**Kick-off memo: breathing companion cat**

Older people living alone or in care often can't keep a pet. A consumer brand wants a furry robotic companion cat for them, made under contract and sold under its name: a calico lying with its head raised, to be held on the lap. It doesn't walk. We need 20,000 a year.

What it has to do:
- Breathe visibly, 20 to 30 times a minute. The flank must lift at least 4 mm under a hand resting with 7 N.
- Purr at 25 to 50 Hz, give a heartbeat that can be felt, and meow.
- Answer a touch on head, neck or back, and short spoken phrases.
- Run 5 hours per charge in ordinary use, purring part of the time, and recharge within 4 hours from a 5 V USB-C lead (plug body 12.35 x 6.5 mm).

Limits:
- At most 550 mm long with the tail, 300 mm wide and 270 mm high.
- At most 1 kg, so that a frail person can lift it.
- A hand leaning on the breathing area with 100 N must do no damage.
- Eyes and nose must withstand a pull of 90 N.
- A hug must not find anything hard.
- Controls and charging socket stay out of sight but open without tools. The battery must be replaceable without unpicking a seam.
- It is used indoors, among crumbs, loose hair and its own stuffing. None of that may stop it, and a blocked motor must not overheat inside it.

The maker is a soft-toy factory. Its line sews skins inside out and finishes each through one open seam. Nobody can solder or adjust anything inside a closed skin, so every powered unit must be tested before it goes in.

# The design

**What the lap asks for**

Three loads size the hard parts: 7 N on the flank at every breath, 100 N from a leaning hand, and 90 N on each eye and the nose. At 25 breaths a minute, 5 hours make 7,500 breaths per charge, so the drive must be quiet and never need adjusting.

**Getting a breath out of the flank**

1. *A lifted plate, not an air bag.* A bag of 88 x 65 mm rising 4.8 mm takes 27 cm³ per breath, or 1.4 l/min on the way in. Under a 100 N hand it must hold 100 N / 57 cm² = 17.5 kPa. That needs a pump, a valve and an airtight seam, and it hisses. I use a domed ABS plate of 88 x 65 mm, hinged at one end and lifted by a cam.

2. *Stroke.* The cam sits 2 mm off centre, so it lifts 4 mm at 33 mm from the hinge, about 7 degrees. The plate's middle, 39 mm from the hinge, rises 4.8 mm.

3. *A foam core behind it.* The push needs something to lean on. I estimate the moulded polyurethane core at 20 N/mm against the flank's 1.5, so 4.8 x 20 / 21.5 = 4.5 mm reaches the fur, less what the plate's cushion gives. With a backing only as stiff as the flank, half the stroke would be lost and 2.4 mm would remain. Only head, neck, legs and tail are filled with loose fibre.

4. *Worm and one spur pair.* The motor gives 0.6 mN m at 6,000 rpm. A worm on a 40-tooth wheel, then 10 teeth on 60, make 240 to 1 and 25 breaths a minute. Spur gears alone would need three stages of about 6 to 1, and a hand could drive them back. The worm's lead angle is 4.8 degrees, below the friction angle of greased teeth (about 7), so it holds by itself.

5. *Torque.* 7 N at the plate's middle puts 7 x 39 / 33 = 8.3 N on the cam. That takes 17 mN m for the lift and 10 for the cam's friction. With the return spring and bearings I estimate 33 mN m. At one third efficiency the motor gives 0.6 x 240 / 3 = 48. Stretching the flank adds up to 1.5 x 4.5 = 6.7 N late in the stroke, which I estimate brings the peak close to that 48, so a hand of 7 N is about the limit at full speed.

6. *A clutch for the hand that won't yield.* Lifting 100 N would take about 380 mN m. Six shallow detents, pressed by a 23 N spring, let the output gear slip past the cam at an estimated 100 mN m. In case they run dry, a cut-out glued to the motor's back opens at 60 °C.

7. *The leaning hand.* Breathed out, two feet under the plate stand about 0.5 mm over the housing, and take their share once the plate has given that much. At full breath the cam carries the load. With 100 N at the plate's far end it sees 100 x 83 / 33 = 250 N, which bends the 4 mm steel camshaft to about 160 MPa. With the hand on the side away from the follower, a lug takes about 200 N; on the far corner of that side it takes about 300, or 300 / (3 x 3.4) = 29 MPa on its 3 mm pin. The follower is 12 mm off the middle, so a cross rib, a web and two crossed braces carry the twist.

**Hiding hard things in a soft body**

8. *Separate units.* One box for everything would have to reach from the belly opening to the upper flank, and a hug would find it. Instead the breathing unit (housing 96 x 48 x 42 mm), the purring capsule, the speaker and the control pod each have a pocket in the core. A foam cushion of 110 x 76 mm covers the plate's edges. Seven further hollows save weight and let the core give.

9. *Crumbs and fibre.* The breathing unit is sewn into a knit pocket. A tuck in it pays out cloth as the cushion's far end rises 11.6 mm.

**Purr, voice and touch**

10. *Purr.* A half-round sintered steel weight (about 3 g) on its own small motor gives roughly 0.7 N at 3,000 rpm, and a quarter of that at 1,500. Pairs of pulses make the heartbeat. A cut-out on this motor opens at 60 °C.

11. *Touch.* Copper-plated cloth behind the fur senses at head, neck and back. The touch chips sit in the head, near two of their three electrodes, so only logic levels and the microphone signal run down to the pod. The back electrode lies beside the moving cushion, so the controller must learn to tell a breath from a touch. The head cable is screened and separate from the motor cable.

**Charging and battery without unpicking**

12. The pod, 84 x 45 x 31 mm, lies in a pouch behind a 130 mm concealed zip. Slider, keys and USB socket are in a sunken panel, with a 13 x 7 mm recess for the plug's body. Both cables have 150 mm of slack, so the pod comes out, turns over and opens with four screws. The cell holds 3.7 V x 1.8 Ah = 6.7 Wh.

**Fur and face**

13. The trunk and head take 29 fur panels, the legs and tail ten, all cut flat with 6 mm of seam allowance. On the coat, long pile hides the seams.

14. Eyes and nose have barbed 5 mm posts and 12 mm snap washers. The hole is punched 3 mm, so the knit grips the post. At a barb's root the hollow post has about 9 mm², so 90 N gives 10 MPa.

**Making it at 20,000 a year**

- Fur and lining: cut from flat patterns, sewn.
- Cases, plate, pod and controls: injection moulded, mostly ABS, with 2 mm case walls and 1 degree of draft. The housing's windows lean 4 degrees so that steel shuts on steel without slides.
- Gears, clutch ring and cam: moulded in acetal and PA6, to run greased.
- Worm: turned brass. Camshaft: cold-headed steel. Purr weight: sintered.
- Core and cushion: moulded foam. The core's pockets open toward the belly and the breathing unit's bay upward, so both draw straight.
- Paw pads: silicone, cured onto the flat paw panels.
- Bought: motors, cut-outs, cell, speaker, microphone, switches, plugs, dowel pins, screws, zip, washers, fibre.

**Assembly and service**

1. Press the worm onto the motor, then glue the cut-out to its back; stack gear, clutch ring, spring and cam on the camshaft.
2. Close the breathing unit with four screws, test it, add cushion and pocket, and lay it in the core.
3. Build purring capsule, speaker, sensor unit and pod; test each on the bench.
4. Sew the skin inside out, turn it, fill legs and tail, and fit eyes, nose, electrodes, microphone and sensor unit.
5. Squeeze the core in through the belly seam and stitch the pocket's cap to the flank.
6. Put the pod in its pouch, join the keyed plugs, seat speaker and capsule, blow fibre into the head, close the seam.

The cell is changed through the zip. The breathing unit can't be reached without opening a seam.

**Check against the brief**

- Breaths: 25 a minute at 3.7 V, inside the range; with a full or nearly empty cell, to be tested. Unloaded at 4.2 V the motor would make about 34, so the controller must hold its speed, which isn't shown yet. Lift: 4.5 mm by estimate, with hardly any torque to spare under the 7 N hand; to be tested in fur. To keep 4 mm, the cushion needs at least 12 N/mm, or the cam more throw.
- Purr, heartbeat, meow, touch and phrases: provided for; feel and recognition to be tested.
- Running time: 6.7 Wh / 1.2 W average = 5.6 h with the purr on about half the time; to be tested. With the purr always on, breathing motor, purr motor and electronics draw 0.55 + 0.7 + 0.3 = 1.55 W, and it lasts 4.3 h.
- Charging: 1.8 Ah / 0.56 A = 3.2 h plus the tail, about 3.5 h; to be tested.
- Size: met, about 500 x 270 x 235 mm of 550 x 300 x 270.
- Mass: met by estimate. I budgeted 700 g, but the pieces add up to about 800 of the 1,000 allowed; the core alone is 260.
- 100 N hand: to be tested. I estimate up to 35 MPa in the plate against a yield of 42, and a load on one corner twists it harder. That case, with the lugs' bores, must be worked out before release, and ribs or lugs thickened if it passes 42.
- 90 N pull: the post is strong enough, with 30 MPa at a notch factor of 3 against ABS's 42; washer and knit must be tested.
- Hug: not met yet. The pod's hard face lies 3 mm behind the belly's cloth without foam, so a hand there will find it; it needs a padded flap and room for one. The rest is to be tested.
- Hidden controls, USB-C and battery change: met. The 12.35 x 6.5 mm plug fits its recess, and the pod, 110 mm long with its cable boots, passes the zip.
- Crumbs and fibre: to be tested. The pocket should keep them out of the gears, but nothing here is sealed against spills.
- Blocked motor: to be tested. Clutch and current sensing alone would not do for the breathing motor: if the clutch runs dry it slips at about 210 mN m, close to the 230 at which the motor stalls on a weak cell. So this motor has a thermal cut-out too, like the purring motor's. Blocked at 3.7 V, the motor draws 0.8 A, well under the cut-out's 2 A, and makes 3.7² / 4.7 = 2.9 W of heat. That warms its 21 g (about 10 J/K) from 25 to 60 °C in 35 x 10 / 2.9 = 120 s, or somewhat longer with what it gives off, and the cut-out opens. A test in a stuffed cat, with the current sensing switched off, must show that it keeps the blocked motor from overheating and doesn't trip in ordinary breathing. The purring motor, 1.1 W when blocked, needs the same test.
- Bench tests before closing: met, every unit has its own plug.
- The flat patterns need a sewn sample, since the knit is eased round paws and muzzle.

design.py (build123d, millimetres) builds the pieces and their assembly, and ends with product, the parts list, where each made piece names the folder of its shop programs. Part 1 of 4:

FILE: design.py
"""Breathing calico companion cat: a sewn fur skin over fibre and a foam core, with a breathing unit, a purring unit, a speaker, touch sensors and a pod."""
import math
from functools import cache, lru_cache
from itertools import combinations
from typing import NamedTuple

from build123d import *


# ---------------------------------------------------------------- the figure
# The fur is knit-backed acrylic of 600 g/m2: on the coat its pile is 30 long and lies PILE_DEEP over the backing; face and paws are clipped.
CLOTH, PILE_DEEP = 1.0, 6
LOCK_HEIGHT, LOCK_LENGTH, LOCK_TIP = 3.4, 40, 10  # the long pile lies in pointed locks, whose tips hang so far over each seam
LOCK_DROOP = 0.5  # behind the shoulders they fall away from the spine by so many degrees a millimetre
TRUNK_LOCK, LIMB_LOCK = 7.5, 18  # degrees from one lock to the next

# Trunk, rump to crown: the back line (y, z), the belly and throat line (y, z), left x, spine x, right x, fullness of back and belly.
TRUNK_ROWS = [
    (-176, 40, -176, 40, -10, -10, -10, 2, 2),
    (-167, 72, -167, 6, -52, -10, 34, 2.1, 2.5),
    (-145, 92, -145, 1, -80, -14, 62, 2.2, 3.8),
    (-114, 114, -114, 0.1, -96, -20, 77, 2.2, 4.8),
    (-80, 130, -78, 0, -98, -24, 85, 2.2, 4.8),
    (-50, 132, -34, 0, -92, -14, 87, 2.3, 4.6),
    (-26, 134, 20, 0, -82, 0, 88, 2.6, 4.4),
    (-6, 135, 78, 1, -80, 0, 89, 2.8, 4.2),
    (8, 139, 133, 8, -80, -4, 78, 2.6, 3.2),
    (15, 147, 145, 56, -85, -10, 63, 2.3, 2.6),
    (15, 159, 150, 104, -84, -12, 56, 2.2, 2.3),
    (20, 174, 156, 141, -69, -12, 55, 2.1, 2.2),
    (31, 190, 146, 173, -60, -15, 41, 2.1, 2.2),
    (43, 206, 134, 197, -58, -22, 21, 2.2, 2.2),
    (59, 219, 114, 214, -52, -28, 0, 2, 2),
    (84, 225, 84, 225, -30, -30, -30, 2, 2)]
# The head looks to the cat's left and leans toward its right. Its frame: x forward, y to its left, z up.
HEAD_MIDDLE, HEAD_ROLL, HEAD_BLEND = (-24, 87, 172), 5, 2
# Its lobes, each as its middle and its three radii; those off the middle stand on both sides.
HEAD_LOBES = {"skull": ((5, 0, 14), (39, 50, 38)), "brow": ((25, 13, 27), (23, 23, 19)), "temple": ((17, 33, 13), (23, 18, 19)),
              "cheek": ((15, 30, -10), (35, 35, 27)), "bridge": ((37, 0, 5), (25, 10, 8)), "muzzle": ((47, 0, -3), (18, 19, 17)),
              "whisker pad": ((50, 10, -6), (15, 15, 13)), "chin": ((46, 0, -16), (15, 15, 10))}
# Under the ruff of nape and cheeks the neck is drawn in: the ruff's edge under the head's middle, its step, and how far down the waist runs out.
RUFF_Z, RUFF_STEP, NECK_IN, NECK_LONG, NECK_FOLD = -14, 26, 11, 62, (0, 20, 140)
# Legs and tail, root to tip: the two sides in plan (x, y), the z of underside, widest line and top, fullness of top and underside.
TAIL_SEAM, LEG_SEAM = 27, 20  # the heights at which their side seams leave the trunk
LIMB_ROWS = {
    "Right foreleg": [(2, 100, -58, 88, 12, 29, 58, 2.2, 2.4), (0, 126, -64, 114, 9, 29, 60, 2.2, 2.4), (-10, 152, -72, 138, 4, 28, 60, 2.2, 2.6),
                      (-16, 176, -78, 164, 3.2, 27, 57, 2.3, 2.6), (-29, 194, -71, 186, 10, 27, 47, 2.1, 2.2), (-52, 200, -52, 200, 27, 27, 27, 2, 2)],
    "Left foreleg": [(-46, 92, -54, 30, 14, 42, 86, 2.1, 2.4), (-70, 99, -82, 39, 11, 40, 81, 2.1, 2.4), (-90, 110, -106, 55, 7, 36, 72, 2.1, 2.3),
                     (-107, 122, -127, 69, 5, 33, 64, 2.1, 2.2), (-125, 137, -150, 79, 2, 31, 62, 2.2, 2.3), (-144, 142, -167, 90, 2.5, 30, 56, 2.2, 2.3),
                     (-160, 136, -174, 106, 13, 30, 45, 2, 2), (-171, 123, -171, 123, 30, 30, 30, 2, 2)],
    "Right hind leg": [(-62, 16, -58, -44, 14, 34, 66, 2.1, 2.4), (-88, 14, -84, -42, 11, 31, 60, 2.1, 2.4), (-108, 8, -105, -39, 7, 24, 46, 2.1, 2.3),
                       (-125, 3, -122, -39, 5, 21, 37, 2.1, 2.2), (-144, 7, -140, -47, 2.5, 22, 41, 2.2, 2.4), (-161, 5, -157, -47, 3.5, 23, 43, 2.2, 2.3),
                       (-171, -7, -169, -37, 12, 24, 37, 2, 2), (-174, -22, -174, -22, 24, 24, 24, 2, 2)],
    "Left hind leg": [(-50, -60, -46, -122, 14, 46, 108, 2.2, 2.6), (-86, -62, -76, -132, 11, 42, 108, 2.2, 2.6), (-116, -72, -104, -141, 5, 36, 94, 2.3, 2.6),
                      (-138, -92, -128, -149, 3, 28, 58, 2.3, 2.6), (-156, -102, -148, -157, 3.5, 27, 48, 2.3, 2.5),
                      (-171, -113, -166, -152, 10, 27, 40, 2.1, 2.2), (-176, -133, -176, -133, 27, 27, 27, 2, 2)],
    "Tail": [(x0, y0, x1, y1, low, TAIL_SEAM, *rest) for x0, y0, x1, y1, low, *rest in (
        (-62, -136, 62, -126, 8, 104, 2.4, 2.4), (-45, -160, 30, -170, 6, 72, 2.4, 2.6), (-56, -170, -14, -212, 1, 62, 2.3, 2.8),
        (-84, -178, -60, -224, 1, 56, 2.3, 2.8), (-122, -198, -90, -236, 1, 57, 2.3, 2.8), (-154, -230, -102, -256, 1, 55, 2.3, 2.8),
        (-171, -262, -101, -276, 3, 48, 2.3, 2.9), (-164, -284, -103, -293, 12, 38, 2.1, 2.3), (-132, -297, -132, -297, TAIL_SEAM, TAIL_SEAM, 2, 2))]}
# The place on the trunk, as (row, angle), round which each limb is sewn on, and the panel there.
LIMB_ROOTS = {"Right foreleg": ((8.4, 204), "Chest panel"), "Left foreleg": ((7.3, -112), "Left side panel"), "Right hind leg": ((5.5, -118), "Left side panel"),
              "Left hind leg": ((3.3, -92), "Left hip panel"), "Tail": ((0.4, 30), "Right hip panel")}
# A leg's long pile flares out over the trunk, so wide at its top, its sides and its underside, and so far along the leg. It ends in the tips of its locks.
FLARES = {"Right foreleg": (22, 14, 5, 16), "Left foreleg": (26, 17, 6, 18), "Right hind leg": (22, 8, 5, 14), "Left hind leg": (14, 9, 5, 16)}
HEM_TIPS = 0.15, 0.4  # at the sides and on top, as shares of the flare
TOE_WIDE, TOE_LONG, TOE_GROOVE = 19, 30, 2  # threads draw two grooves into each paw

# Ear, in its own frame: x from root to tip, y across, z out of its back. It is a cup of two cloths, which swell apart behind their round rim.
EARS = {"Left ear": 1, "Right ear": -1}
EAR_AT, EAR_SPLAY, EAR_ROLL, EAR_TURN, EAR_LEAN = (3, 34, 27), 34, 9, 10, -5
EAR_LENGTH, EAR_HALF, EAR_TIP, EAR_BOW, EAR_CUP, EAR_CURL, EAR_SWELL, EAR_RIM = 33, 29, 3.5, 0.33, 8, 14, 3.6, 4.5
# Its tufts: long white pile that springs from the inner rim and hangs over the opening. Their locks' lengths, the degrees between them, and their bend.
TUFT_LOCKS, TUFT_SPREAD, TUFT_ROOT, TUFT_RIB, TUFT_BEND = (22, 27, 34, 38, 31, 28, 22), 6, 4, 0.5, 150
TUFT_PLACES = ((9, 104, -3, 58), (14, 103, 15, 58))  # how far in from the tip, heading, tilt and roll
# Eyes and nose, in the head's frame. The eyes lie on the floor of their sockets, under brow and cheek, turned out by EYE_TURN.
EYE_AT, EYE_TURN, NOSE_AT, NOSE_TILT, SOCKET_WALL = (39, 22, 16), 18, (61, 0, 1), 12, 4.5
MICROPHONE_PLACE = (9.8, -92)
EYE_D, EYE_HIGH, PUPIL_D, PUPIL_PLAY = 14, 4.4, 11, 0.2
IRIS_FLOOR = 1.2  # it lies under the pupil's head, so the washer locks both
NOSE_WIDE, NOSE_TALL, NOSE_HIGH = 12, 9, 3.4
POST_D, POST_LENGTH, POST_CORE, POST_CORE_DEEP = 5, 12, 2, 10
BARBS, BARB_DEEP, BARB_PITCH, BARB_LAND = 3, 0.5, 1.5, 0.3  # rings round each post, against a pull of 90 N
WASHER_D, WASHER_THICK, WASHER_HUB_D, WASHER_HUB, WASHER_SLIT = 12, 1.2, 7, 6, 0.6
POST_HOLE_D = 3  # punched in the flat panel: the post stretches it open, and it can't slip over the washer
# Each paw's big pad and its four toe pads, as (row, angle) on the leg
PAWS = {
    "Right foreleg": [(3.0, 180), (3.36, 206), (3.7, 192), (3.69, 169), (3.34, 154)],
    "Left foreleg": [(4.25, 226), (4.6, 252), (4.98, 238), (4.98, 214), (4.6, 200)],
    "Right hind leg": [(4.2, 180), (4.6, 210), (5, 193), (5, 167), (4.6, 150)],
    "Left hind leg": [(4.0, 180), (4.4, 208), (4.81, 192), (4.81, 166), (4.39, 150)]}
PAW_PAD, TOE_PAD, PAD_HIGH, TOE_PAD_HIGH, PAW_SUNK, TOE_SUNK = (20, 15), (9, 7), 3, 1.6, 0.7, 0.2
# Touch electrodes behind the fur: place, length and width, and the panel that they are sewn to
ELECTRODES = {"Head electrode": ((13.4, 45), 36, 26, "Left nape patch"), "Neck electrode": ((9.7, -116), 44, 26, "Bib panel"),
              "Back electrode": ((5.7, 20), 56, 30, "Shoulder patch")}
ELECTRODE_CLOTH = 0.5
FIBRE_DENSITY = 0.03  # g/cm3, as blown in

# Each panel is cut flat to its pattern, which follows the backing and has SEAM_ALLOWANCE all round. It is sewn inside out, and the filling shapes it.
SEAM_ALLOWANCE, SEAM_STEP, SEAM_SAG = 6, 3, 0.45
# The panels of trunk and head: each one's way off its pad, and its corners as (row, angle). Seams between unlike furs curve through their corners.
FUR = {"white": "#f4f2ec fabric", "orange": "#d08450 fabric", "black": "#1b1c20 fabric"}
PANELS = {
    "Rump patch": ("orange", (-4, -8, 9), [(2.8, -43), (2.8, -27), (2.5, -8), (2.5, 9), (1.7, 11), (1.25, 6), (1.3, -16), (1.2, -56), (2.2, -55)]),
    "Croup patch": ("black", (2, -6, 4), [(1.7, 11), (1.7, 22), (2, 26), (1.6, 40), (1.15, 66), (0.6, 50), (0.6, 6), (1.25, 6)]),
    "Spine patch": ("black", (2, -5, 8), [(3.7, 13), (3.4, 25), (2.4, 29), (2, 26), (2.6, 19)]),
    "Back patch": ("orange", (8, -7, 9), [(3.7, 13), (4, 24), (3.6, 33), (3.35, 45), (3.1, 64), (2.65, 66), (2.5, 44), (2.4, 29), (3.4, 25)]),
    "Side patch": ("black", (8, -4, 3), [(4, 24), (4.15, 44), (4.55, 64), (4.9, 84), (4.8, 101), (3.65, 100), (2.9, 78), (3.1, 64), (3.35, 45), (3.6, 33)]),
    "Hip patch": ("orange", (6, -2, -2), [(3.65, 100), (4.8, 101), (5.15, 97), (5.25, 117), (4.9, 137), (3.4, 137)]),
    "Shoulder patch": ("black", (5, 1, 8), [(4.6, -8), (4.6, 12), (4.7, 36), (5.5, 47), (5.25, 59), (6.2, 72), (7, 63), (7.6, 38), (6.8, 10), (6.6, -33),
                                            (5.6, -34)]),
    "Right shoulder patch": ("black", (8, 0, 5), [(7, 63), (7.3, 75), (8.3, 73), (8.8, 87), (8.8, 99), (9.3, 95), (9.3, 74), (8.6, 54), (7.6, 38)]),
    "Right hip panel": ("white", (7, -8, -1), [(2, 26), (2.4, 29), (2.5, 44), (2.65, 66), (3.1, 64), (2.9, 78), (3.65, 100), (3.4, 137), (2, 137), (0.9, 150),
                                               (0.6, 100), (0.6, 50), (1.15, 66), (1.6, 40)]),
    "Saddle panel": ("white", (5, -1, 8), [(3.7, 13), (4.6, 12), (4.7, 36), (5.5, 47), (5.25, 59), (4.55, 64), (4.15, 44), (4, 24)]),
    "Right side panel": ("white", (9, 0, -1), [(4.55, 64), (5.25, 59), (6.2, 72), (7, 63), (7.3, 75), (8.3, 73), (7.6, 105), (7.6, 138), (4.9, 137),
                                               (5.25, 117), (5.15, 97), (4.8, 101), (4.9, 84)]),
    "Flank panel": ("white", (-5, -2, 7), [(2.8, -43), (3.4, -66), (6.3, -66), (6.6, -33), (5.6, -34), (4.6, -8), (4.6, 12), (3.7, 13), (2.6, 19), (2, 26),
                                           (1.7, 22), (1.7, 11), (2.5, 9), (2.5, -8), (2.8, -27)]),
    "Left hip panel": ("white", (-6, -7, -1), [(0.6, 6), (0.6, -100), (0.9, -150), (2, -137), (3.4, -137), (2.9, -115), (2.9, -78), (3.4, -66), (2.8, -43),
                                               (2.2, -55), (1.2, -56), (1.3, -16), (1.25, 6)]),
    "Left side panel": ("white", (-9, 1, -1), [(3.4, -66), (2.9, -78), (2.9, -115), (3.4, -137), (7.6, -138), (8.6, -138), (8.6, -66), (6.3, -66)]),
    "Belly panel": ("white", (1, -3, -9), [(0.9, 150), (2, 137), (3.4, 137), (4.9, 137), (7.6, 138), (7.8, 180), (7.6, 222), (3.4, 223), (2, 223), (0.9, 210)]),
    "Right shoulder panel": ("white", (7, 5, 0), [(7.6, 138), (7.6, 105), (8.3, 73), (8.8, 87), (8.8, 99), (9.3, 95), (10, 99), (10.3, 120), (10.7, 149),
                                                  (8.4, 150)]),
    "Chest panel": ("white", (-1, 7, -3), [(7.6, 138), (8.4, 150), (10.7, 149), (11, 181), (11.4, 185), (11.3, 202), (11.6, 215), (8.6, 222), (7.6, 222),
                                           (7.8, 180)]),
    "Collar panel": ("white", (4, -6, 6), [(7.6, 38), (6.8, 10), (8.6, 9), (9.5, 8), (9.4, 36)]),
    "Left collar panel": ("white", (-7, -2, 6), [(6.8, 10), (6.6, -33), (6.3, -66), (8.6, -66), (8.6, 9)]),
    "Nape collar panel": ("white", (8, -3, 3), [(9.3, 95), (9.3, 74), (8.6, 54), (7.6, 38), (9.4, 36), (9.9, 62), (10, 99)]),
    "Cheek panel": ("white", (-5, -7, 0), [(8.6, -66), (11.7, -58), (11.6, -42), (10.7, -29), (11.1, -18), (11.6, -17), (10.9, -7), (9.5, 8), (8.6, 9)]),
    "Bib panel": ("white", (-8, 3, 0), [(8.6, -66), (8.6, -138), (11.6, -145), (11.9, -120), (11, -116), (10.3, -102), (10.3, -78), (11, -63), (11.7, -58)]),
    "Muzzle panel": ("white", (-9, 1, 1), [(11.7, -58), (11, -63), (10.3, -78), (10.3, -102), (11, -116), (11.9, -120), (12.1, -101), (13.3, -92),
                                           (12.1, -81)]),
    "Left eye patch": ("black", (-6, -6, 3), [(11.6, -17), (11.1, -18), (10.7, -29), (11.6, -42), (11.7, -58), (12.1, -81), (13.3, -92), (13.8, -66),
                                              (13.9, -25), (13.7, 14), (13, 20), (12.2, 0)]),
    "Right eye patch": ("orange", (-6, 6, 2), [(11.4, -175), (12.3, -182), (12.9, -197), (13.6, -187), (13.8, -160), (13.8, -120), (13.3, -92), (12.1, -101),
                                               (11.9, -120), (11.6, -145), (11.3, -158)]),
    "Crown patch": ("orange", (-2, 1, 9), [(13.3, -92), (13.8, -66), (13.9, -25), (13.7, 14), (14.1, 40), (14.3, 82), (14.6, 130), (14.3, 174),
                                           (13.6, 173), (13.8, 200), (13.8, 240)]),
    "Left nape patch": ("orange", (4, -7, 3), [(9.5, 8), (10.9, -7), (11.6, -17), (12.2, 0), (13, 20), (13.7, 14), (14.1, 40), (14.3, 82), (12.6, 60),
                                               (11.2, 50), (9.9, 62), (9.4, 36)]),
    "Nape patch": ("black", (9, 0, 2), [(9.9, 62), (11.2, 50), (12.6, 60), (14.3, 82), (14.6, 130), (12.5, 122), (10.3, 120), (10, 99)]),
    "Right nape patch": ("black", (4, 7, 3), [(14.6, 130), (14.3, 174), (13.6, 173), (12.9, 163), (12.3, 178), (11.4, 185), (11, 181), (10.7, 149),
                                              (10.3, 120), (12.5, 122)])}

# ---------------------------------------------------------------- moulded cases
WALL, DRAFT, SHUT_OFF, RIB, LIP_HIGH, LIP_PLAY = 2.0, 1.0, 4, 1.4, 1.2, 0.1
SCREW_D, SCREW_HEAD_D, SCREW_HEAD_HIGH, CASE_SCREW, BOARD_SCREW = 2.2, 4.2, 1.8, 9.5, 6.5  # pan head tapping screws ST2.2
PILOT_D, BOSS_D, CLEAR_D, WELL_D, WELL_FLOOR = 1.6, 4.6, 2.5, 4.8, 2
EYELET_D, EYELET_HOLE, EYELET_OUT = 8, 3.5, 3.5
LEAD_D, TWIN_D, CABLE_PINCH = 0.8, 2, 0.3  # a case's halves pinch the jacket, so no pull reaches a terminal
CORES_D, CABLE_D = 3 * LEAD_D, 4  # six leads of 28 AWG, in a screen of 0.2 and a jacket of 0.6


class Case(NamedTuple):
    """Two halves that part at z = 0: the base has the lip and the bosses, the lid the rebate and the screws' wells."""
    length: float
    width: float
    corner: float
    edge: float
    base: float  # depth, with the sign of the side on which it lies
    lid: float
    middle: tuple = (0, 0)
    screws: tuple = ()
    eyelets: tuple = ()  # their x on the lower side
    lip: float = LIP_HIGH


# ---------------------------------------------------------------- breathing unit
# Its frame: origin on the camshaft, x toward the head, y toward the flank, z along the shafts.
DRIVE_AT, DRIVE_TILT = (-33.5, -44, 78), 38
DRIVE_CASE = Case(96, 48, 8, 3.5, -21, 21, (-6, -5), ((-46, 10.5), (-18, -21), (34, -20.5), (22, 10.5)))
DRIVE_TOP, DRIVE_BOTTOM = (DRIVE_CASE.middle[1] + side * DRIVE_CASE.width / 2 for side in (1, -1))
# A worm and two spur wheels slow the motor 240 to 1.
MODULE, BACKLASH, WHEEL_TEETH, PINION_TEETH, GEAR_TEETH, PINION_SHIFT = 0.5, 0.06, 40, 10, 60, 0.3
WORM_PITCH_D, WORM_LENGTH, WORM_PLAY = 6, 10, 0.06
WORM_SEAT, WORM_GUIDE_D = 3.5, 2.1  # only the far end of its bore grips, so pressing it on doesn't bend the motor's shaft
WORM_LEAD, WORM_D, WORM_ROOT = math.pi * MODULE, WORM_PITCH_D + 2 * MODULE, WORM_PITCH_D - 2.5 * MODULE
COMPOUND_X, WORM_Y = -MODULE * (PINION_TEETH + GEAR_TEETH) / 2, -(MODULE * WHEEL_TEETH + WORM_PITCH_D) / 2
MOTOR_D, MOTOR_LENGTH, MOTOR_FRONT, MOTOR_SHAFT_D, MOTOR_BELL = 24.4, 12.3, -31, 2, 0.6
# The worm is pressed flush with the shaft's end. The shaft's tail stands out behind the motor on the press's anvil, so no bearing takes the force.
MOTOR_SHAFT, SHAFT_TAIL, SHAFT_SEAT = COMPOUND_X + WORM_LENGTH / 2 - MOTOR_FRONT, 0.6, MOTOR_SHAFT_D - 0.02
MOTOR_SLEEVE_D, MOTOR_SLEEVE_LENGTH, SLEEVE_SQUEEZE, DRIVE_CABLE_X = 27.4, 11, 0.2, -45.5
PIN_D, PIN_LENGTH, CAMSHAFT_D, RUN_PLAY, END_PLAY = 2, 32, 4, 0.15, 0.3
WHEEL_WIDE, COMPOUND_HUB_D, COMPOUND_ENDS, COMPOUND_LAND = 3, 4.6, (-10, 8.7), (0, 4)
GATE_BOSS_X, GATE_BOSS_D, GATE_SUNK = 2.8, 1.8, 0.6  # beside the hub, it takes the gate clear of the end that runs on the housing
GEAR_Z, GEAR_WIDE, GEAR_WEB, GEAR_HUB_D, GEAR_RIM_D = 4, 4, 2, 7.4, 25
# The output gear runs free on the camshaft and turns the cam through a detent clutch. It passes over the cam's fine knurl, which rises by 0.1.
CAMSHAFT_ENDS, COLLAR_D, COLLAR_WIDE, KNURL = (-18.5, 18.5), 7, 1.2, (-14.5, -9.5)
CAM_D, CAM_THROW, CAM_Z, CAM_WIDE, CAM_WALL, CAM_HUB_D = 20, 2, -12, 5, 1.8, 7
SPLINE_D, SPLINE_WIDE, SPLINE_PLAY = 9.6, 1.6, 0.3  # straight splines between the detents, on which the clutch ring slides
CLUTCH_D, CLUTCH_WIDE, CLUTCH_TEETH, CLUTCH_TOOTH, CLUTCH_FLANK, CLUTCH_TEETH_D = 13, 3, 6, 0.7, 25, 10.4
# Teeth, detents, splines, bores and the cam's track get silicone grease (friction 0.12). A breath of 7 N at the plate's middle takes 33 mN m at the cam.
# The clutch spring presses with 23 N on the detents' crests. With the friction of splines and collar they slip at 100 mN m, and dry (0.3) at 210;
# on a nearly empty cell the motor stalls at 230.
CLUTCH_SPRING = dict(wire=1.1, outer=12.4, active_coils=4, free_length=20.3, fitted_length=GEAR_Z - CLUTCH_WIDE - CAM_Z - CAM_WIDE / 2)
# The cam lifts a hinged plate, and the plate lifts the flank through a foam cushion. One lug stands in line with the follower.
HINGE, HINGE_PIN_D, HINGE_PIN_LENGTH, LUG_Z, LUG_THICK, LUG_WIDE, LUG_END, BREATH = (33, 12), 3, 36, -CAM_Z, 3.4, 8, 4.4, 7.1
PLATE_LENGTH, PLATE_WIDTH, PLATE_CORNER, PLATE_X, PLATE_RIM, PLATE_CROWN, PLATE_RADIUS = 88, 65, 20, -6, 21, 32, 150
FOLLOWER_Y, FOLLOWER_LENGTH, TOE_LENGTH, TOE_HIGH, TOE_HEEL, FOOT_X = CAM_D / 2 - CAM_THROW, 16, 4.5, 2.4, 1.6, -34
# The follower stands off the middle, so a hand twists the plate. A cross rib, a web to its lug and two crossed braces take that off the dome
PLATE_RIB, PLATE_RIB_EDGE, LONG_RIB_Y, CROSS_RIB_X, BRACE_X = RIB - 0.1, PLATE_RIM + 1, LUG_Z + 6, -4.5, 6
SPRING_X, SPRING_PEG_Y, SPRING_PEG_D, SPRING_LUG_Y = 13, -20, 2.6, 15
RETURN_SPRING = dict(wire=0.4, outer=4, active_coils=40, free_length=24, fitted_length=SPRING_LUG_Y - SPRING_PEG_Y - SPRING_PEG_D / 2)
CUSHION_SIZE, CUSHION_Y, CUSHION_FALL, CUSHION_ROUND, SKIRT_HIGH, SKIRT_WALL = (110, 76, 22), 16, 4, 3, 6, 5
# The unit lies in a sewn pocket: a sleeve round the housing, and a cap over the cushion, which is stitched to the flank's backing.
# Under their seam a tuck pays out 14 mm of cloth; the cushion's far end rises 11.6.
TUCK_Y, TUCK_INSETS, TUCK_RADII, SLEEVE_FLOOR = (-1, 8), (2, 5.7), (0.5, 1.4), (DRIVE_CASE.length + 1, 2 * DRIVE_CASE.lid + 1, 6)

# ---------------------------------------------------------------- body core
# Moulded polyurethane foam keeps the lying body's shape, pads the hard units against a hug, and bears the breath's push (20 N/mm against the flank's 1.5).
# Rump to chest: y, left x, spine x, right x, the z of belly and back, fullness of back and belly. It is widest at its parting.
CORE_PARTING, CORE_DRAFT, SPEAKER_X = 52, 2, 10.5
CORE_ROWS = [(-166, -11, -11, -11, CORE_PARTING, CORE_PARTING, 2, 2), (-157, -47, -12, 30, 8, 69, 2.1, 3.6), (-138, -72, -14, 53, 2.6, 85, 2.1, 4.6),
             (-111, -85, -20, 66, 1.8, 103, 2.3, 4.8), (-78, -87, -24, 73, 1.7, 117, 2.7, 4.8), (-38, -80, -8, 76, 1.8, 119, 2.9, 4.6),
             (2, -71, 0, 77, 1.8, 119, 3.4, 4.4), (42, -68, -8, 76, 3, 116, 3, 4), (82, -66, -10, 62, 3.5, 108, 2.8, 3.8), (110, -62, -10, 49, 5, 102, 2.8, 3.6),
             (127, -40, -8, 27, 14, 86, 2.4, 3), (133, -6, -6, -6, CORE_PARTING, CORE_PARTING, 2, 2)]
# Its pockets open toward the belly: middle (x, y), length, width and corner at their roof, and the roof's z. The cells make it light, and let it give to a hug.
# The purring unit and the speaker are pressed into theirs up to the roof; the side walls give 1 mm each, and get a spot of glue.
# The speaker stands across a channel, which takes its lead behind it and lets its sound out in front.
CORE_POCKETS = {"pouch": ((-3, -42), (160, 66, 26), 35.9), "cables along": ((13, -12), (184, 22, 7), 50), "cables across": ((-16, 38), (40, 68, 10), 100),
                "motor lead": ((-3, -90), (16, 34, 6), 60), "purring unit": ((-32, 70), (64, 20, 6), 58),
                "speaker": ((SPEAKER_X, 95), (14, 39, 6), 68), "speaker channel": ((SPEAKER_X, 80), (68, 30, 8), 90),
                "left rump cell": ((-33, -133), (32, 40, 14), 64), "right rump cell": ((14, -133), (32, 38, 14), 62),
                "hip cell": ((35, -90), (40, 44, 14), 80), "flank cell": ((38, -35), (52, 52, 16), 97), "shoulder cell": ((36, 27), (54, 56, 16), 95),
                "haunch cell": ((-57, -78), (64, 30, 10), 34), "belly cell": ((-51, -10), (56, 20, 8), 34)}
CORE_HOLE = (2, 36, 14)  # the head cable's plug passes up through it
NECK_FIBRE = (8, 88)  # the y and z at which the fibre of neck and head begins
BAY_SIZE = (120, 84, 24)  # round the sleeve's tuck

# ---------------------------------------------------------------- purring unit, speaker, microphone and sensor unit
PURR_PLACE, SPEAKER_PLACE, TAPE_LENGTH, TAPE_FOOT, TAPE_WIDE = (6.9, 197), (7.45, 172), 30, 15, 15  # their anchor tapes are sewn to the belly there
PURR_CASE = Case(66, 26, 8, 4, -12.5, 10.5, (-8, 0), ((18, 0), (-34, 0)), (-8,))
PURR_MOTOR_D, PURR_MOTOR_FLAT, PURR_MOTOR_LENGTH, PURR_BELL, PURR_SHAFT, PURR_CABLE_X = 20, 15, 25, 2, 9.5, -28.5
PURR_PLUG_X = -32  # on the end of the case that stands out of its seat in the core
PURR_PLAY, MOTOR_PAD_SIZE = 0.1, (12, 10, 1.5)  # the lid squeezes this pad by a third, and it holds the motor down in its ribs
WEIGHT_R, WEIGHT_HUB_D, WEIGHT_WIDE, WEIGHT_X = 7, 5.5, 5, 4
SHAFT_FLAT, WEIGHT_PLAY = 0.5, 0.06  # the weight slips onto the shaft's flat up to its shoulder, with retaining compound
CUT_OUT_SIZE, LEAD_PLUG_SIZE = (5.4, 13.5, 2.4), (11.6, 5.6, 4.2)
SPEAKER_CASE = Case(42, 42, 21, 3.5, -9, 6, eyelets=(0,))
SPEAKER_D, SPEAKER_RIM, SPEAKER_DEEP, SPEAKER_SEAT, GRILLE_D, GRILLE_RINGS = 36, 2, 5.5, 2.8, 2.6, ((0, 1), (6, 6), (12, 12))
MICROPHONE_D, MICROPHONE_HIGH, BOOT_D, BOOT_HIGH, BOOT_FLANGE = 6, 2.7, 9, 5, 14
# The touch chips sit in the head, close to their electrodes. The case's bosses locate their board, and its upright sockets stand out through the lid.
SENSOR_PLACE, SENSOR_BOARD, SENSOR_CORNER = (11.3, 14), (38, 28), 2
SENSOR_CASE = Case(52, 34, 6, 3, -7, 5.5, screws=((-SENSOR_BOARD[0] / 2, 0), (SENSOR_BOARD[0] / 2, 0)), eyelets=(0,), lip=0.8)
SENSOR_PLUGS = {"Sensor plug": (7, (-6, -9), 180), "Microphone plug": (3, (8, -9), 180), "Back electrode": (2, (-10, 9), 0),
                "Neck electrode": (2, (0, 9), 0), "Head electrode": (2, (10, 9), 0)}  # JST GH: poles, place, turn
UPRIGHT_HIGH = 7.3

# ---------------------------------------------------------------- control pod
# Its frame: x toward the head, z out of its face, which looks down at the zip.
POD_AT = (-6, -42, 17.9)
POD_CASE = Case(84, 45, 22.5, 4, 14, -17, screws=tuple((x, y) for x in (-31, 31) for y in (-9, 9)))
PANEL_X, PANEL_SIZE, PANEL_Z = -3, (42, 32, 5), 11.5  # the controls lie in a sunken panel, below the rim on which the pod rests
POD_FACE, POD_FLOOR = PANEL_Z - WALL, POD_CASE.lid + WALL
# The board hangs behind the face; the cell lies between foam pads behind the board.
BOARD_SIZE, BOARD_CORNER, BOARD_THICK, BOARD_Z = (56, 38), 7, 1.6, 2
BOARD_TOP, BOARD_SCREWS, BOARD_HOLE = BOARD_Z + BOARD_THICK, ((2.5, -15), (2.5, 15)), 2.4
BOARD_PROPS = (-14, 8)  # ribs of the back that stand behind its long edges
SLIDER_AT, SLIDER_TRAVEL, SLIDER_GRIP, SLIDER_FLANGE, SLIDER_CAP, SLIDER_PLAY = (-17.5, 0), 2, (5.4, 4.4), 1.1, 1, 0.2
SLIDER_FOOT, SLIDER_LIFT, SLIDER_TRACK = (SLIDER_GRIP[0] + 1.6, SLIDER_GRIP[1] + 2 * SLIDER_TRAVEL + 2), 0.05, 0.3
KEYS_AT, KEY_SIZE, KEY_TRAVEL, KEY_PLAY = ((-8, -10), (-8, 10)), (6, 7.6), 0.25, 0.4
USB_AT, USB_SHELL, USB_MOUTH, USB_HIGH = (0, 0), (3.16, 8.94), (2.56, 8.34), 7.5  # USB type C receptacle
USB_RECESS = (7, 13, 0.7)  # takes the body of a USB type C plug, 6.5 x 12.35
LIGHT_AT, LIGHT_D = (11.5, -8.5), 3
SWITCH_SIZE, SWITCH_KNOB, KNOB_HIGH, SWITCH_LEGS, SWITCH_LEG_HOLE = (4.3, 8.6, 4.7), 2, 4, 8.2, 1.5  # slide switch OS102011MS2QN1
TACT_SIZE, TACT_PLUNGER = (6, 6, 3.5), 0.8
PLUGS = {"Drive plug": (6, (24.4, 0), 90), "Head plug": (7, (-24.4, 0), -90)}  # JST GH: poles, place, turn
PLUG_PITCH, PLUG_HIGH = 1.25, 4.2
CELL_PLUG_AT, CELL_PLUG_PITCH, CELL_PLUG_SIZE = (13, -14), 2, (7.6, 7.9, 4.8)  # JST PH, on the board's back, where it lies open once the pod's back is off
CELL_SIZE, CELL_PAD, CELL_CUSHION = (52, 34, 10), 1, (20, 24, 5)  # cell size 103450, and 2 for its protection circuit
RELIEF_LENGTH, RELIEF_NECK, RELIEF_D, RELIEF_SQUEEZE = 13, CABLE_D + 2.4, CABLE_D + 4.4, 0.2
# The pouch is wider than the pod on its right, where both cables lie slack. They leave by buttonholes that pass their plugs, and are tacked there.
POUCH_SIZE, POUCH_OFF, POUCH_FLANGE, POUCH_FOLD, BUTTONHOLE, BUTTONHOLE_AT = (146, 53, 22), 3, 6, 1.6, (13, 5), (50, 13)
ZIP_LENGTH, ZIP_SLIT, ZIP_TAPE, LABEL_SIZE, BLANK_CORNER = 130, 7, 24, (22, 16), 1.5


# ---------------------------------------------------------------- plain solids
def post(x, y, d, root, tip, draft=0.5):
    """A round boss or core pin, d across at its tip and wider toward its root."""
    frame, high = Plane((x, y, root), x_dir=(1, 0, 0), z_dir=(0, 0, tip - root)), abs(tip - root)
    return Solid.make_cone(d / 2 + high * math.tan(math.radians(draft)), d / 2, high, frame) if draft else Solid.make_cylinder(d / 2, high, frame)


def blade(x, y, length, width, root, tip, draft=0.5):
    """A rib or the steel of a window, length by width at its tip and wider toward its root."""
    grow = 2 * abs(tip - root) * math.tan(math.radians(draft))
    return Solid.make_loft([Wire.make_rect(length + more, width + more, Plane((x, y, z))) for z, more in ((root, grow), (tip, 0))], ruled=True)


def rod(start, end, d):
    return Solid.make_cylinder(d / 2, math.dist(start, end), Plane(start, z_dir=Vector(end) - Vector(start)))


# ---------------------------------------------------------------- the skin
def mix(*terms):
    """The sum of weight x tuple."""
    return tuple(map(sum, zip(*([weight * value for value in values] for weight, values in terms))))


def ramp(value, start, end):
    t = min(max((value - start) / (end - start), 0), 1)
    return t * t * (3 - 2 * t)


def steps(start, end, pitch):
    count = max(math.ceil(abs(end - start) / pitch), 1)
    return [start + (end - start) * k / count for k in range(count + 1)]


def apart(p, q):
    return tuple(a - b for a, b in zip(p, q))


def dot(p, q):
    return sum(a * b for a, b in zip(p, q))


def spline_weights(t):
    """Of four values in a row, for the curve between the middle two."""
    return t * (1 - t) ** 2 / -2, 1 + t * t * (3 * t - 5) / 2, t * (1 + t * (4 - 3 * t)) / 2, t * t * (t - 1) / 2


def crossing(value, low, high):
    """Where a value that is under zero at low and over it at high passes zero."""
    for _ in range(12):
        middle = (low + high) / 2
        low, high = (middle, high) if value(middle) < 0 else (low, middle)
    return (low + high) / 2


def lofted(rows):
    """A cubic face through rows of points. With certain numbers of rows a loft takes a high degree and ripples, so these get a row more."""
    if len(rows) % 6 == 3 or len(rows) in (8, 11, 13, 18, 23, 28):
        return lofted([rows[0], [p * 0.375 + q * 0.75 - r * 0.125 for p, q, r in zip(*rows[:3])], *rows[1:]])
    return Shell.make_loft([Wire([Edge.make_spline(points, parameters=list(range(len(points))))]) for points in rows]).face()


def square_to(across, along):
    (ax, ay, az), (bx, by, bz) = across, along
    way = (ay * bz - az * by, az * bx - ax * bz, ax * by - ay * bx)
    return mix((1 / math.hypot(*way), way))


def outward(surface, s, a):
    p = surface(s, a)
    return square_to(apart(surface(s, a + 0.01), p), apart(surface(s + 0.001, a), p))


def under(surface, s, a, depth):
    return Vector(mix((1, surface(s, a)), (-depth, outward(surface, s, a))) if depth else surface(s, a))


def nets(surface, rows, columns, *depths):
    """Rows of points on a surface, let down to each of these depths under it."""
    net = [[surface(s, a) for a in columns] for s in rows]
    step = lambda line, k: apart(line[min(k + 1, len(line) - 1)], line[max(k - 1, 0)])
    lines = list(zip(*net))
    ways = [[square_to(step(row, j), step(line, i)) for j, line in enumerate(lines)] for i, row in enumerate(net)]
    return [[[Vector(mix((1, p), (-depth, way))) for p, way in zip(*row)] for row in zip(net, ways)] for depth in depths]


def layer(surface, rows, columns, outer, inner):
    """The cloth between two depths under a surface."""
    faces = [lofted(net) for net in nets(surface, rows, columns, outer, inner)]
    rims = [Face.make_surface_from_curves(*pair) for pair in zip(*(face.edges() for face in faces))]
    return Solid(Shell(faces + rims)).fix()


def stagger(lane):
    """0 to 1: no lock begins or ends beside its neighbours."""
    return lane * 0.382 % 1


def locks(lane, run):
    """The height of the pile, 0 to 1, at a place across its lanes and along them: each lock swells from its root, sways aside, and narrows to a point."""
    high = 0.01
    for k in range(round(lane) - 1, round(lane) + 2):
        row, t = divmod(run / (0.8 + 0.4 * stagger(3 * k + 1)) + stagger(k), 1)
        sway = stagger(k * k + 3 * row) - 0.5
        off = min(abs(lane - k - 1.6 * sway * (t - 0.5)) / (1.05 - 0.55 * t), 1)
        high += ((1 - 0.3 * stagger(5 * k + row)) * ramp(t, 0, 0.65) * ramp(t, 1, 0.76) * math.cos(off * math.pi / 2) ** 2) ** 2
    return math.sqrt(high)


def tips(lane):
    """-0.5 in the parting between two locks, and 0.2 to 0.8 at a lock's tip."""
    return (0.7 + 0.6 * stagger(round(lane))) * (1 - 2 * abs(lane - round(lane))) - 0.5


class Form:
    """A stuffed shape through sections (middle, up, down, right, left, fullness above and below). A place on it is (row, angle from the top toward the right).
    Its fur lies in locks, pitch degrees apart, that run away from a whorl; pile says how high they stand at each place, as a share of the full height."""

    def __init__(self, sections, pitch=1, pile=lambda s, p: 0, whorl=(0, 0, 0), droop=0, sculpt=lambda p: p):
        rows = [(*middle, *up, *down, *right, *left, *fullness) for middle, up, down, right, left, fullness in sections]
        beyond = lambda end, row: mix((2, end), (-1, row)) if any(end[3:15]) else (*row[:3], *(-v for v in row[3:15]), *row[15:])
        self.rows, self.last = [beyond(rows[0], rows[1]), *rows, beyond(rows[-1], rows[-2])], len(rows) - 1
        self.pitch, self.pile, self.whorl, self.droop, self.sculpt = pitch, pile, whorl, droop, sculpt

    @cache
    def section(self, s):
        k = min(max(int(s), 0), self.last - 1)
        row = mix(*zip(spline_weights(s - k), self.rows[k:k + 4]))
        return [row[i:i + 3] for i in range(0, 18, 3)]

    @lru_cache(64)
    def smooth(self, s, a):
        middle, up, down, right, left, fullness = self.section(s)
        u, v = math.cos(math.radians(a)), math.sin(math.radians(a))
        n = max(fullness[u < 0], 2)
        r = (abs(u) ** n + abs(v) ** n) ** (-1 / n)
        return self.sculpt(tuple(m + r * (abs(u) * p + abs(v) * q) for m, p, q in zip(middle, up if u > 0 else down, right if v > 0 else left)))

    def lane(self, s, a):
        y = self.smooth(s, a)[1]
        return (math.hypot((a + 180) % 360 - 180, 4) + self.droop * (y - 60) * ramp(y, 90, -30)) / self.pitch

    @lru_cache(64)
    def fur(self, s, a):
        p = self.smooth(s, a)
        high = LOCK_HEIGHT * self.pile(s, p)
        return mix((1, p), (high * (locks(self.lane(s, a), math.dist(p, self.whorl) / LOCK_LENGTH) - 0.4), outward(self.smooth, s, a))) if high else p

    def point(self, s, a, depth=0.0):
        return under(self.fur, s, a, depth)

    def backing(self, s, a, depth=0.0):
        """So deep under the knit that carries the pile."""
        return under(self.smooth, s, a, PILE_DEEP * self.pile(s, self.smooth(s, a)) + depth)

    def parting(self, s, a):
        """The floor of the partings between the locks."""
        return tuple(under(self.smooth, s, a, 0.25 * LOCK_HEIGHT * self.pile(s, self.smooth(s, a))))

    def seat(self, s, a, toward=(0, 0, 1)):
        """A frame on that floor: z outward, x as near to toward as it can lie."""
        out = Vector(outward(self.smooth, s, a))
        return Plane(self.parting(s, a), x_dir=out.cross(Vector(toward)).cross(out), z_dir=out)

    def foot(self, p, near):
        """The place that lies under a point, sought from one near it, and the point's height over the fur there."""
        s, a = near
        for _ in range(8):
            q = self.smooth(s, a)
            off, ds, da = apart(p, q), apart(self.smooth(s + 0.001, a), q), apart(self.smooth(s, a + 0.01), q)
            area = dot(ds, ds) * dot(da, da) - dot(ds, da) ** 2
            s += min(max(0.001 * (dot(off, ds) * dot(da, da) - dot(off, da) * dot(ds, da)) / area, -0.5), 0.5)
            a += min(max(0.01 * (dot(off, da) * dot(ds, ds) - dot(off, ds) * dot(ds, da)) / area, -25), 25)
            s = min(max(s, 0.05), self.last - 0.05)
        return (s, a), dot(apart(p, self.fur(s, a)), outward(self.smooth, s, a))


def rings_on(surface, rows, pitch, seam_at=180):
    return [[Vector(surface(s, a)) for a in steps(seam_at + 1, seam_at + 359, pitch)] for s in rows]


def stuffed(rings):
    """The solid inside rings of points, with flat ends."""
    for ring in (rings[0], rings[-1]):
        quarter = len(ring) // 4
        flat = Plane(sum(ring, Vector()) / len(ring), z_dir=(ring[0] - ring[2 * quarter]).cross(ring[quarter] - ring[3 * quarter]))
        ring[:] = [p.project_to_plane(flat) for p in ring]
    face = lofted(rings)
    ends = [min(face.edges(), key=lambda edge: min(edge.position_at(t).sub(ring[0]).length + edge.position_at(1 - t).sub(ring[-1]).length for t in (0, 1)))
            for ring in (rings[0], rings[-1])]
    first, second = (edge for edge in face.edges() if edge not in ends)
    strip = Face.make_surface_from_curves(first, second.reversed())
    return Solid(Shell([face, strip, *(Face(Wire([edge, Edge.make_line(edge @ 1, edge @ 0)])) for edge in ends)])).fix()


def trunk_section(y0, z0, y1, z1, left, spine, right, *fullness):
    dy, dz = (y0 - y1) / 2, (z0 - z1) / 2
    return (spine, y1 + dy, z1 + dz), (0, dy, dz), (0, -dy, -dz), (right - spine, 0, 0), (left - spine, 0, 0), fullness


def limb_section(x0, y0, x1, y1, low, widest, high, *fullness):
    dx, dy = (x0 - x1) / 2, (y0 - y1) / 2
    return (x1 + dx, y1 + dy, widest), (0, 0, high - widest), (0, 0, low - widest), (dx, dy, 0), (-dx, -dy, 0), fullness


HEAD = Plane(HEAD_MIDDLE, x_dir=(-1, 0, 0), z_dir=(0, math.sin(math.radians(HEAD_ROLL)), math.cos(math.radians(HEAD_ROLL))))
HEAD_AXES = [tuple(way) for way in (HEAD.x_dir, HEAD.y_dir, HEAD.z_dir)]
LOBES = [((x, side * y, z), radii) for (x, y, z), radii in HEAD_LOBES.values() for side in ((1, -1) if y else (1,))]
EYE_SEATS = [Plane(HEAD.location * Pos(EYE_AT[0], side * EYE_AT[1], EYE_AT[2]) * Rot(0, 0, side * EYE_TURN) * Rot(0, 90, 0)) for side in (1, -1)]
NOSE_SEAT = Plane(HEAD.location * Pos(NOSE_AT) * Rot(0, 90 - NOSE_TILT, 0) * Rot(0, 0, 180))
SOCKETS = [(tuple(seat.origin), tuple(seat.z_dir), d / 2) for seat, d in zip((*EYE_SEATS, NOSE_SEAT), (EYE_D, EYE_D, NOSE_WIDE))]


def in_head(p):
    return tuple(dot(apart(p, HEAD_MIDDLE), way) for way in HEAD_AXES)


def lobe_reach(way, middle, radii):
    """How far a lobe reaches from the head's middle in that direction."""
    (u, v, w), (x, y, z), (a, b, c) = way, middle, radii
    square, along = (u / a) ** 2 + (v / b) ** 2 + (w / c) ** 2, u * x / a ** 2 + v * y / b ** 2 + w * z / c ** 2
    inside = along ** 2 - square * ((x / a) ** 2 + (y / b) ** 2 + (z / c) ** 2 - 1)
    return (along + math.copysign(math.sqrt(abs(inside)), inside)) / square


def head_shape(p):
    """The trunk's upper end, drawn in at the neck, filled out to the head's lobes, and pressed flat under eyes and nose by their washers."""
    x, y, z = in_head(p)
    if z < RUFF_Z - NECK_LONG or y > 110:
        return p
    waist = NECK_IN * ramp(z, RUFF_Z, RUFF_Z - RUFF_STEP) * ramp(z, RUFF_Z - NECK_LONG, RUFF_Z - RUFF_STEP) * ramp(y, 110, 70) * ramp(x, 62, 20)
    narrow = 1 - waist / (math.hypot(x, y) + 1)
    reach = math.hypot(narrow * x, narrow * y, z)
    way = (narrow * x / reach, narrow * y / reach, z / reach)
    reach += HEAD_BLEND * math.log(1 + sum(math.exp((lobe_reach(way, *lobe) - reach) / HEAD_BLEND) for lobe in LOBES))
    p = mix((1, HEAD_MIDDLE), *zip((reach * v for v in way), HEAD_AXES))
    for middle, out, radius in SOCKETS:
        if (off := math.dist(p, middle)) < 30:
            high = dot(apart(p, middle), out)
            p = mix((1, p), (-high * ramp(math.sqrt(max(off ** 2 - high ** 2, 0)), radius + SOCKET_WALL, radius) * ramp(off, 30, 20), out))
    return p


def trunk_pile(s, p):
    """Long on back, flanks, bib and nape; pressed down on the floor and in the fold of the neck, and clipped on the face and the crown."""
    fold = 1 - 0.6 * ramp(math.dist(p, NECK_FOLD), 60, 25)
    return ramp(p[2], 5, 35) * ramp(s, 0.3, 2.6) * ramp(s, 14.8, 10.5) * ramp(math.dist(p, SOCKETS[2][0]), 30, 62) * fold

def limb_form(name):
    """The tail is long-haired; on the legs the pile shortens toward the paws, which are clipped."""
    rows, tail = LIMB_ROWS[name], name == "Tail"
    tip = len(rows) - 1.4 if tail else PAWS[name][0][0] + 0.6
    pile = lambda s, p: (1 if tail else 0.7) * ramp(s, tip, tip - (1.2 if tail else 2.6)) * ramp(p[2], 3, 20)
    sections = [limb_section(*row) for row in rows]
    point, paw, across = sections[-1][0], sections[-3][0], sections[-3][3]

    def toes(p):
        off = abs(dot(apart(p, point), across)) / math.hypot(*across) - TOE_WIDE / 2
        deep = TOE_GROOVE * math.exp(-(off / 3) ** 2) * ramp(math.dist(p, point), TOE_LONG + 12, TOE_LONG - 10) * ramp(p[2], 12, 26) / math.dist(p, paw)
        return mix((1 - deep, p), (deep, paw))

    return Form(sections, LIMB_LOCK, pile, (0, -20, 40), sculpt=(lambda p: p) if tail else toes)


TRUNK = Form([trunk_section(*row) for row in TRUNK_ROWS], TRUNK_LOCK, trunk_pile, (TRUNK_ROWS[-1][4], *TRUNK_ROWS[-1][:2]), LOCK_DROOP, head_shape)
LIMBS = {name: limb_form(name) for name in LIMB_ROWS}


def furs_at(*places):
    """The fur of each panel that has all these corners."""
    return [fur for fur, _, corners in PANELS.values() if all(any(s == row and (a - angle) % 360 == 0 for row, angle in corners) for s, a in places)]


def seam_length(start, end):
    places = [TRUNK.smooth(*mix((1 - t, start), (t, end))) for t in steps(0, 1, 0.125)]
    return sum(map(math.dist, places, places[1:]))


def seam(before, start, end, after):
    """Places along the seam from one corner to the next."""
    length, pace = seam_length(start, end), lambda p, q: mix((1 / seam_length(p, q), q), (-1 / seam_length(p, q), p))
    ways = [mix((length / 2, pace(p, q)), (length / 2, pace(q, r))) if len(furs_at(q)) == len(set(furs_at(p, q, r))) == 2 else mix((length, pace(start, end)))
            for p, q, r in ((before, start, end), (start, end, after))]
    return [mix(((1 + 2 * t) * (1 - t) ** 2, start), (t * (1 - t) ** 2, ways[0]), (t * t * (3 - 2 * t), end), (t * t * (t - 1), ways[1]))
            for t in steps(0, 1, SEAM_STEP / length)]


@cache
def panel_seams(name):
    """Each seam of a panel, with both its corners."""
    corners = PANELS[name][2]
    nearest = lambda s, a, k: (s, corners[k][1] + (a - corners[k][1] + 180) % 360 - 180)
    return [seam(*(nearest(*corners[(k + i) % len(corners)], k) for i in (-1, 0, 1, 2))) for k in range(len(corners))]


def panel_seam(name):
    return [place for run in panel_seams(name) for place in run[:-1]]


@cache
def crossings():
    """Where three panels meet."""
    return [TRUNK.smooth(*corner) for _, _, corners in PANELS.values() for corner in corners if len(furs_at(corner)) > 2]


def combed(s, a):
    """A place on a seam, moved with the pile to the edge of the lock that hangs over it. The locks are shorter where seams cross."""
    p = TRUNK.smooth(s, a)
    fall = (TRUNK.lane(s - 0.01, a) - TRUNK.lane(s, a)) * -TRUNK_LOCK * math.tanh(8 * math.sin(math.radians(a)))
    long = min(LOCK_TIP * TRUNK.pile(s, p) ** 0.5 * ramp(s, 14.2, 12.6), *(0.6 * math.dist(p, corner) for corner in crossings()))
    hang = long * tips(TRUNK.lane(s, a)) / math.dist(p, TRUNK.smooth(s - 0.01, a + fall))
    return s - 0.01 * hang, a + fall * hang


def straightened(places, surface):
    """The fewest of these places whose chords keep close to them all."""
    start, end, *between = (Vector(surface(*place)) for place in (places[0], places[-1], *places[1:-1]))
    off, k = max((((p - start).cross(end - start).length / (end - start).length, k) for k, p in enumerate(between, 1)), default=(0, 0))
    return straightened(places[:k + 1], surface)[:-1] + straightened(places[k:], surface) if off > SEAM_SAG else [places[0], places[-1]]


def ragged(places):
    """Where unlike furs meet, the edge of the pile has a point for each lock and a notch for each parting."""
    edge = []
    for start, end in zip(places, places[1:]):
        first, last = (2 * TRUNK.lane(*place) for place in (start, end))
        shares = sorted((k - first) / (last - first) for k in range(math.ceil(min(first, last)), math.ceil(max(first, last))))
        edge += [mix((1 - t, start), (t, end)) for t in shares or [0.5]]
    return [combed(*place) for place in (places[0], *edge, places[-1])]


@cache
def panel_rim(name):
    edges = [ragged(run) if len(set(furs_at(run[0], run[-1]))) > 1 else run for run in panel_seams(name)]
    return [place for edge in edges for place in straightened(edge, TRUNK.fur)[:-1]]


@cache
def panel_frame(name):
    return Plane(sum((TRUNK.point(*place) for place in panel_seam(name)), Vector()) / len(panel_seam(name)), z_dir=PANELS[name][1])


def trimmed(cloth, outline, holes=(), floor=-200):
    """Cloth, cut out square to its pad."""
    with BuildPart() as panel:
        add(cloth)
        with BuildSketch(Plane.XY.offset(floor)):
            add(Face(Wire.make_polygon(outline)))
            for hole in holes:
                add(Face(Wire.make_polygon(hole)), mode=Mode.SUBTRACT)
        extrude(amount=400, dir=(0, 0, 1), mode=Mode.INTERSECT, clean=False)
    return max(panel.solids(), key=lambda solid: len(solid.faces()))


def panel_cloth(name, outer=0, inner=CLOTH, wider=0):
    rows, angles = zip(*panel_rim(name))
    span = lambda values, spare, pitch: steps(min(values) - spare, max(values) + spare, pitch)
    if name == "Crown patch":  # the rows close to a point here, so it is laid out as seen from above
        u, v = ([(TRUNK.last - s) * along(math.radians(a)) for s, a in panel_rim(name)] for along in (math.cos, math.sin))
        from_above = lambda u, v: TRUNK.fur(TRUNK.last - math.hypot(u, v), math.degrees(math.atan2(v, u)))
        cloth = layer(lambda v, u: from_above(u, v), span(v, 0.2, 0.1), span(u, 0.2, 0.1), outer, inner)
    else:
        columns = span(angles, 4, 4 if name == "Belly panel" else 1.9)
        for _ in range(wider):
            columns = [2 * columns[0] - columns[1], *columns, 2 * columns[-1] - columns[-2]]
        cloth = layer(TRUNK.fur, span(rows, 0.14, 0.07 if name in OPENINGS and max(rows) > 13 else 0.115), columns, outer, inner)
    return panel_frame(name).to_local_coords(cloth)


def panel_pattern(name):
    """The outline of a panel as seen from over its pad, and its openings."""
    flat = lambda p: tuple(panel_frame(name).to_local_coords(p))[:2]
    return [flat(TRUNK.point(*place)) for place in panel_rim(name)], [[flat(p) for p in opening] for opening in OPENINGS.get(name, [])]


def fur_panel(name):
    return trimmed(panel_cloth(name), *panel_pattern(name))


@cache
def limb_root(name, a):
    """The row at which a limb leaves the trunk at that angle, and the place on the trunk. The tail's root lies round the end of the rump."""
    limb, near = LIMBS[name], (1, -a) if name == "Tail" else LIMB_ROOTS[name][0]
    s = crossing(lambda s: TRUNK.foot(limb.fur(s, a), near)[1], 0, 2.8)
    return s, *TRUNK.foot(limb.fur(s, a), near)[0]


@cache
def flare_ends(name, a):
    """The leg's rows and the trunk's places at the foot of the flare and at its two ends."""
    k, t = divmod(a / 30, 1)
    row, *corner = mix(*zip(spline_weights(t), (limb_root(name, (k + i) % 12 * 30) for i in (-1, 0, 1, 2))))
    (top, side, low, long), middle, rise = FLARES[name], LIMB_ROOTS[name][0], math.cos(math.radians(a))
    spread = (side + ((top - side) * rise ** 2 if rise > 0 else (low - side) * rise ** 6)) / math.dist(TRUNK.smooth(*corner), TRUNK.smooth(*middle))
    return row, row + long / 24, corner, mix((1 + spread, corner), (-spread, middle))


def limb_fur(name, t, a):
    """t runs from 0 to 1 over a leg's flare, which begins on the trunk's fur, and on to 2 at the tip. The tail spreads by itself."""
    limb, risen = LIMBS[name], ramp(t, 0, 1)
    row, clear, corner, hem = flare_ends(name, a) if name in FLARES else (1, 2, None, None)
    if t >= 1 or not hem:
        return limb.fur(clear + (limb.last - clear if t > 1 else clear - row) * (t - 1), a)
    on_trunk = TRUNK.point(*mix((1 - t, hem), (t, corner)), -CLOTH - LOCK_HEIGHT * risen)
    return mix((1 - risen, tuple(on_trunk)), (risen, limb.fur(row + (clear - row) * t, a)))


def limb_rows(start):
    """Closest together round the tip."""
    return steps(start, 1, 0.125) + steps(1, 1.96, 0.024)[1:] + [1.98, 1.997]


@cache
def limb_frame(name, under):
    """Its origin is the limb's tip, and x points there along the plane of the side seams, or up for a leg's top. z is the way off the pad: a leg's top is drawn off like a sock."""
    tip, (x, y, _) = Vector(LIMBS[name].section(LIMBS[name].last)[0]), mix(*((0.5, limb_fur(name, 0, a)) for a in (-120, 120)))
    along = (tip - Vector(x, y, TAIL_SEAM if name == "Tail" else LEG_SEAM)).normalized()
    up = along.cross(Vector(0, 0, 1)).cross(along).normalized()
    return Plane(tip, x_dir=along, z_dir=-up if under else up) if under or name == "Tail" else Plane(tip, x_dir=up, z_dir=along)


def over_seam(name, p):
    return -limb_frame(name, True).to_local_coords(Vector(p)).Z


@cache
def limb_hem(name, under):
    """Places along the edge of a half limb's pile on the trunk, from one side seam to the other."""
    def edge(a):
        top = max(math.cos(math.radians(a)), 0) ** 2
        return -(HEM_TIPS[0] * (1 - top) + HEM_TIPS[1] * top) * tips(a / LIMB_LOCK) if name in FLARES else limb_root(name, a)[0] - 1, a

    left, right = (way * crossing(lambda a: -over_seam(name, limb_fur(name, *edge(way * a))), 45, 180) for way in (-1, 1))
    start, end = (right, left + 360) if under else (left, right)
    clear = 2 if name in FLARES else 25
    angles = (start, *(a for a in steps(-180, 360, LIMB_LOCK / 4) if start + clear < a < end - clear), end)
    return straightened([edge(a) for a in angles], lambda t, a: limb_fur(name, t, a))


def limb_columns(name, under):
    (_, start), *_, (_, end) = limb_hem(name, under)
    return steps(min(start, 180 * under - 90) - 15, max(end, 180 * under + 90) + 15, 4)


def limb_cloth(name, under, outer=0, inner=CLOTH):
    return limb_frame(name, under).to_local_coords(layer(lambda t, a: limb_fur(name, t, a), limb_rows(-0.75), limb_columns(name, under), outer, inner))


def limb_pattern(name, under):
    """A half limb is cut along its hem; round the rest it runs down to its side seams."""
    outline = [limb_fur(name, *place) for place in limb_hem(name, under)]
    if under or name == "Tail":
        limb, spare = LIMBS[name], 14 if name in FLARES else 8
        clear = lambda t, a: Vector(limb_fur(name, t, a)) + Vector(outward(limb.smooth, 1 + (limb.last - 1) * (t - 1), a)) * spare
        rows = [1, 1.5, 1.8, 1.97] if name in FLARES else steps(1, 1.99, 0.125)
        outline += [clear(t, 180 * under + 90) for t in rows] + [clear(t, 180 * under - 90) for t in rows[::-1]]
    return [tuple(limb_frame(name, under).to_local_coords(Vector(p)))[:2] for p in outline]


def limb_panel(name, under):
    return trimmed(limb_cloth(name, under), limb_pattern(name, under), floor=0 if under or name == "Tail" else -200)


def around(seat, length, width, count=28):
    """An oval round a seat on the trunk, half way through the cloth."""
    return [seat.from_local_coords((length / 2 * math.cos(t), width / 2 * math.sin(t), -CLOTH / 2)) for t in steps(0, 2 * math.pi, 2.01 * math.pi / count)[:-1]]


def electrode_frame(name):
    return TRUNK.seat(*ELECTRODES[name][0], (0, 1, 0.5))


def electrode_cloth(name, outer=CLOTH, inner=CLOTH + ELECTRODE_CLOTH):
    s, a = ELECTRODES[name][0]
    return electrode_frame(name).to_local_coords(layer(TRUNK.parting, steps(s - 1.3, s + 1.3, 0.13), steps(a - 45, a + 45, 3), outer, inner))


def electrode_pattern(name):
    return [tuple(p)[:2] for p in around(Plane.XY, *ELECTRODES[name][1:3])]


def pad_places(toes):
    """Where the pads sit on the four paws, each pointing from the big pad toward the toes."""
    for name, places in PAWS.items():
        toward = LIMBS[name].point(*places[2]) + LIMBS[name].point(*places[3]) - LIMBS[name].point(*places[0]) * 2
        yield from (LIMBS[name].seat(*place, toward).offset(-TOE_SUNK if toes else -PAW_SUNK).location for place in (places[1:] if toes else places[:1]))


def ear_frame(side):
    """side: 1 the cat's left ear, -1 its right."""
    root = HEAD.location * Pos(EAR_AT[0], side * EAR_AT[1], EAR_AT[2])
    return Plane(root * Rot(EAR_ROLL - side * EAR_SPLAY, 0, 0) * Rot(0, 0, side * EAR_TURN) * Rot(0, EAR_LEAN - 90, 0))


def ear_rim(y):
    """How far the ear stands out at that place across it: two bowed edges and a round tip."""
    straight = (math.hypot(y, EAR_TIP) - EAR_TIP) / (math.hypot(EAR_HALF, EAR_TIP) - EAR_TIP)
    return EAR_LENGTH * (1 - (1 - EAR_BOW) * straight - EAR_BOW * (y / EAR_HALF) ** 2)


def ear_cup(side, x, y, face):
    """The inside of the ear's back (face 1) or of its lining (-1). The outer rim sweeps back, and curls forward again to the cheek."""
    inside = (ear_rim(y) - x) / math.hypot(1, ear_rim(y + 0.5) - ear_rim(y - 0.5))
    along, across = x / EAR_LENGTH, side * y / EAR_HALF
    return x, y, EAR_CUP * (1 - along - across ** 2) + EAR_CURL * math.exp(-(2 * across - 1) ** 2) + face * EAR_SWELL * math.tanh(inside / EAR_RIM)


def ear_cloth(side, face, outer=-CLOTH, inner=0):
    """The ear's back, or its lining, which lies on its pad the other way up."""
    cup = lambda y, x: tuple(v * way for v, way in zip(ear_cup(side, x, face * y, face), (1, face, face)))
    return layer(cup, steps(-EAR_HALF - 8, EAR_HALF + 8, 1.2), steps(-14, EAR_LENGTH + 2, 1.2), outer, inner)
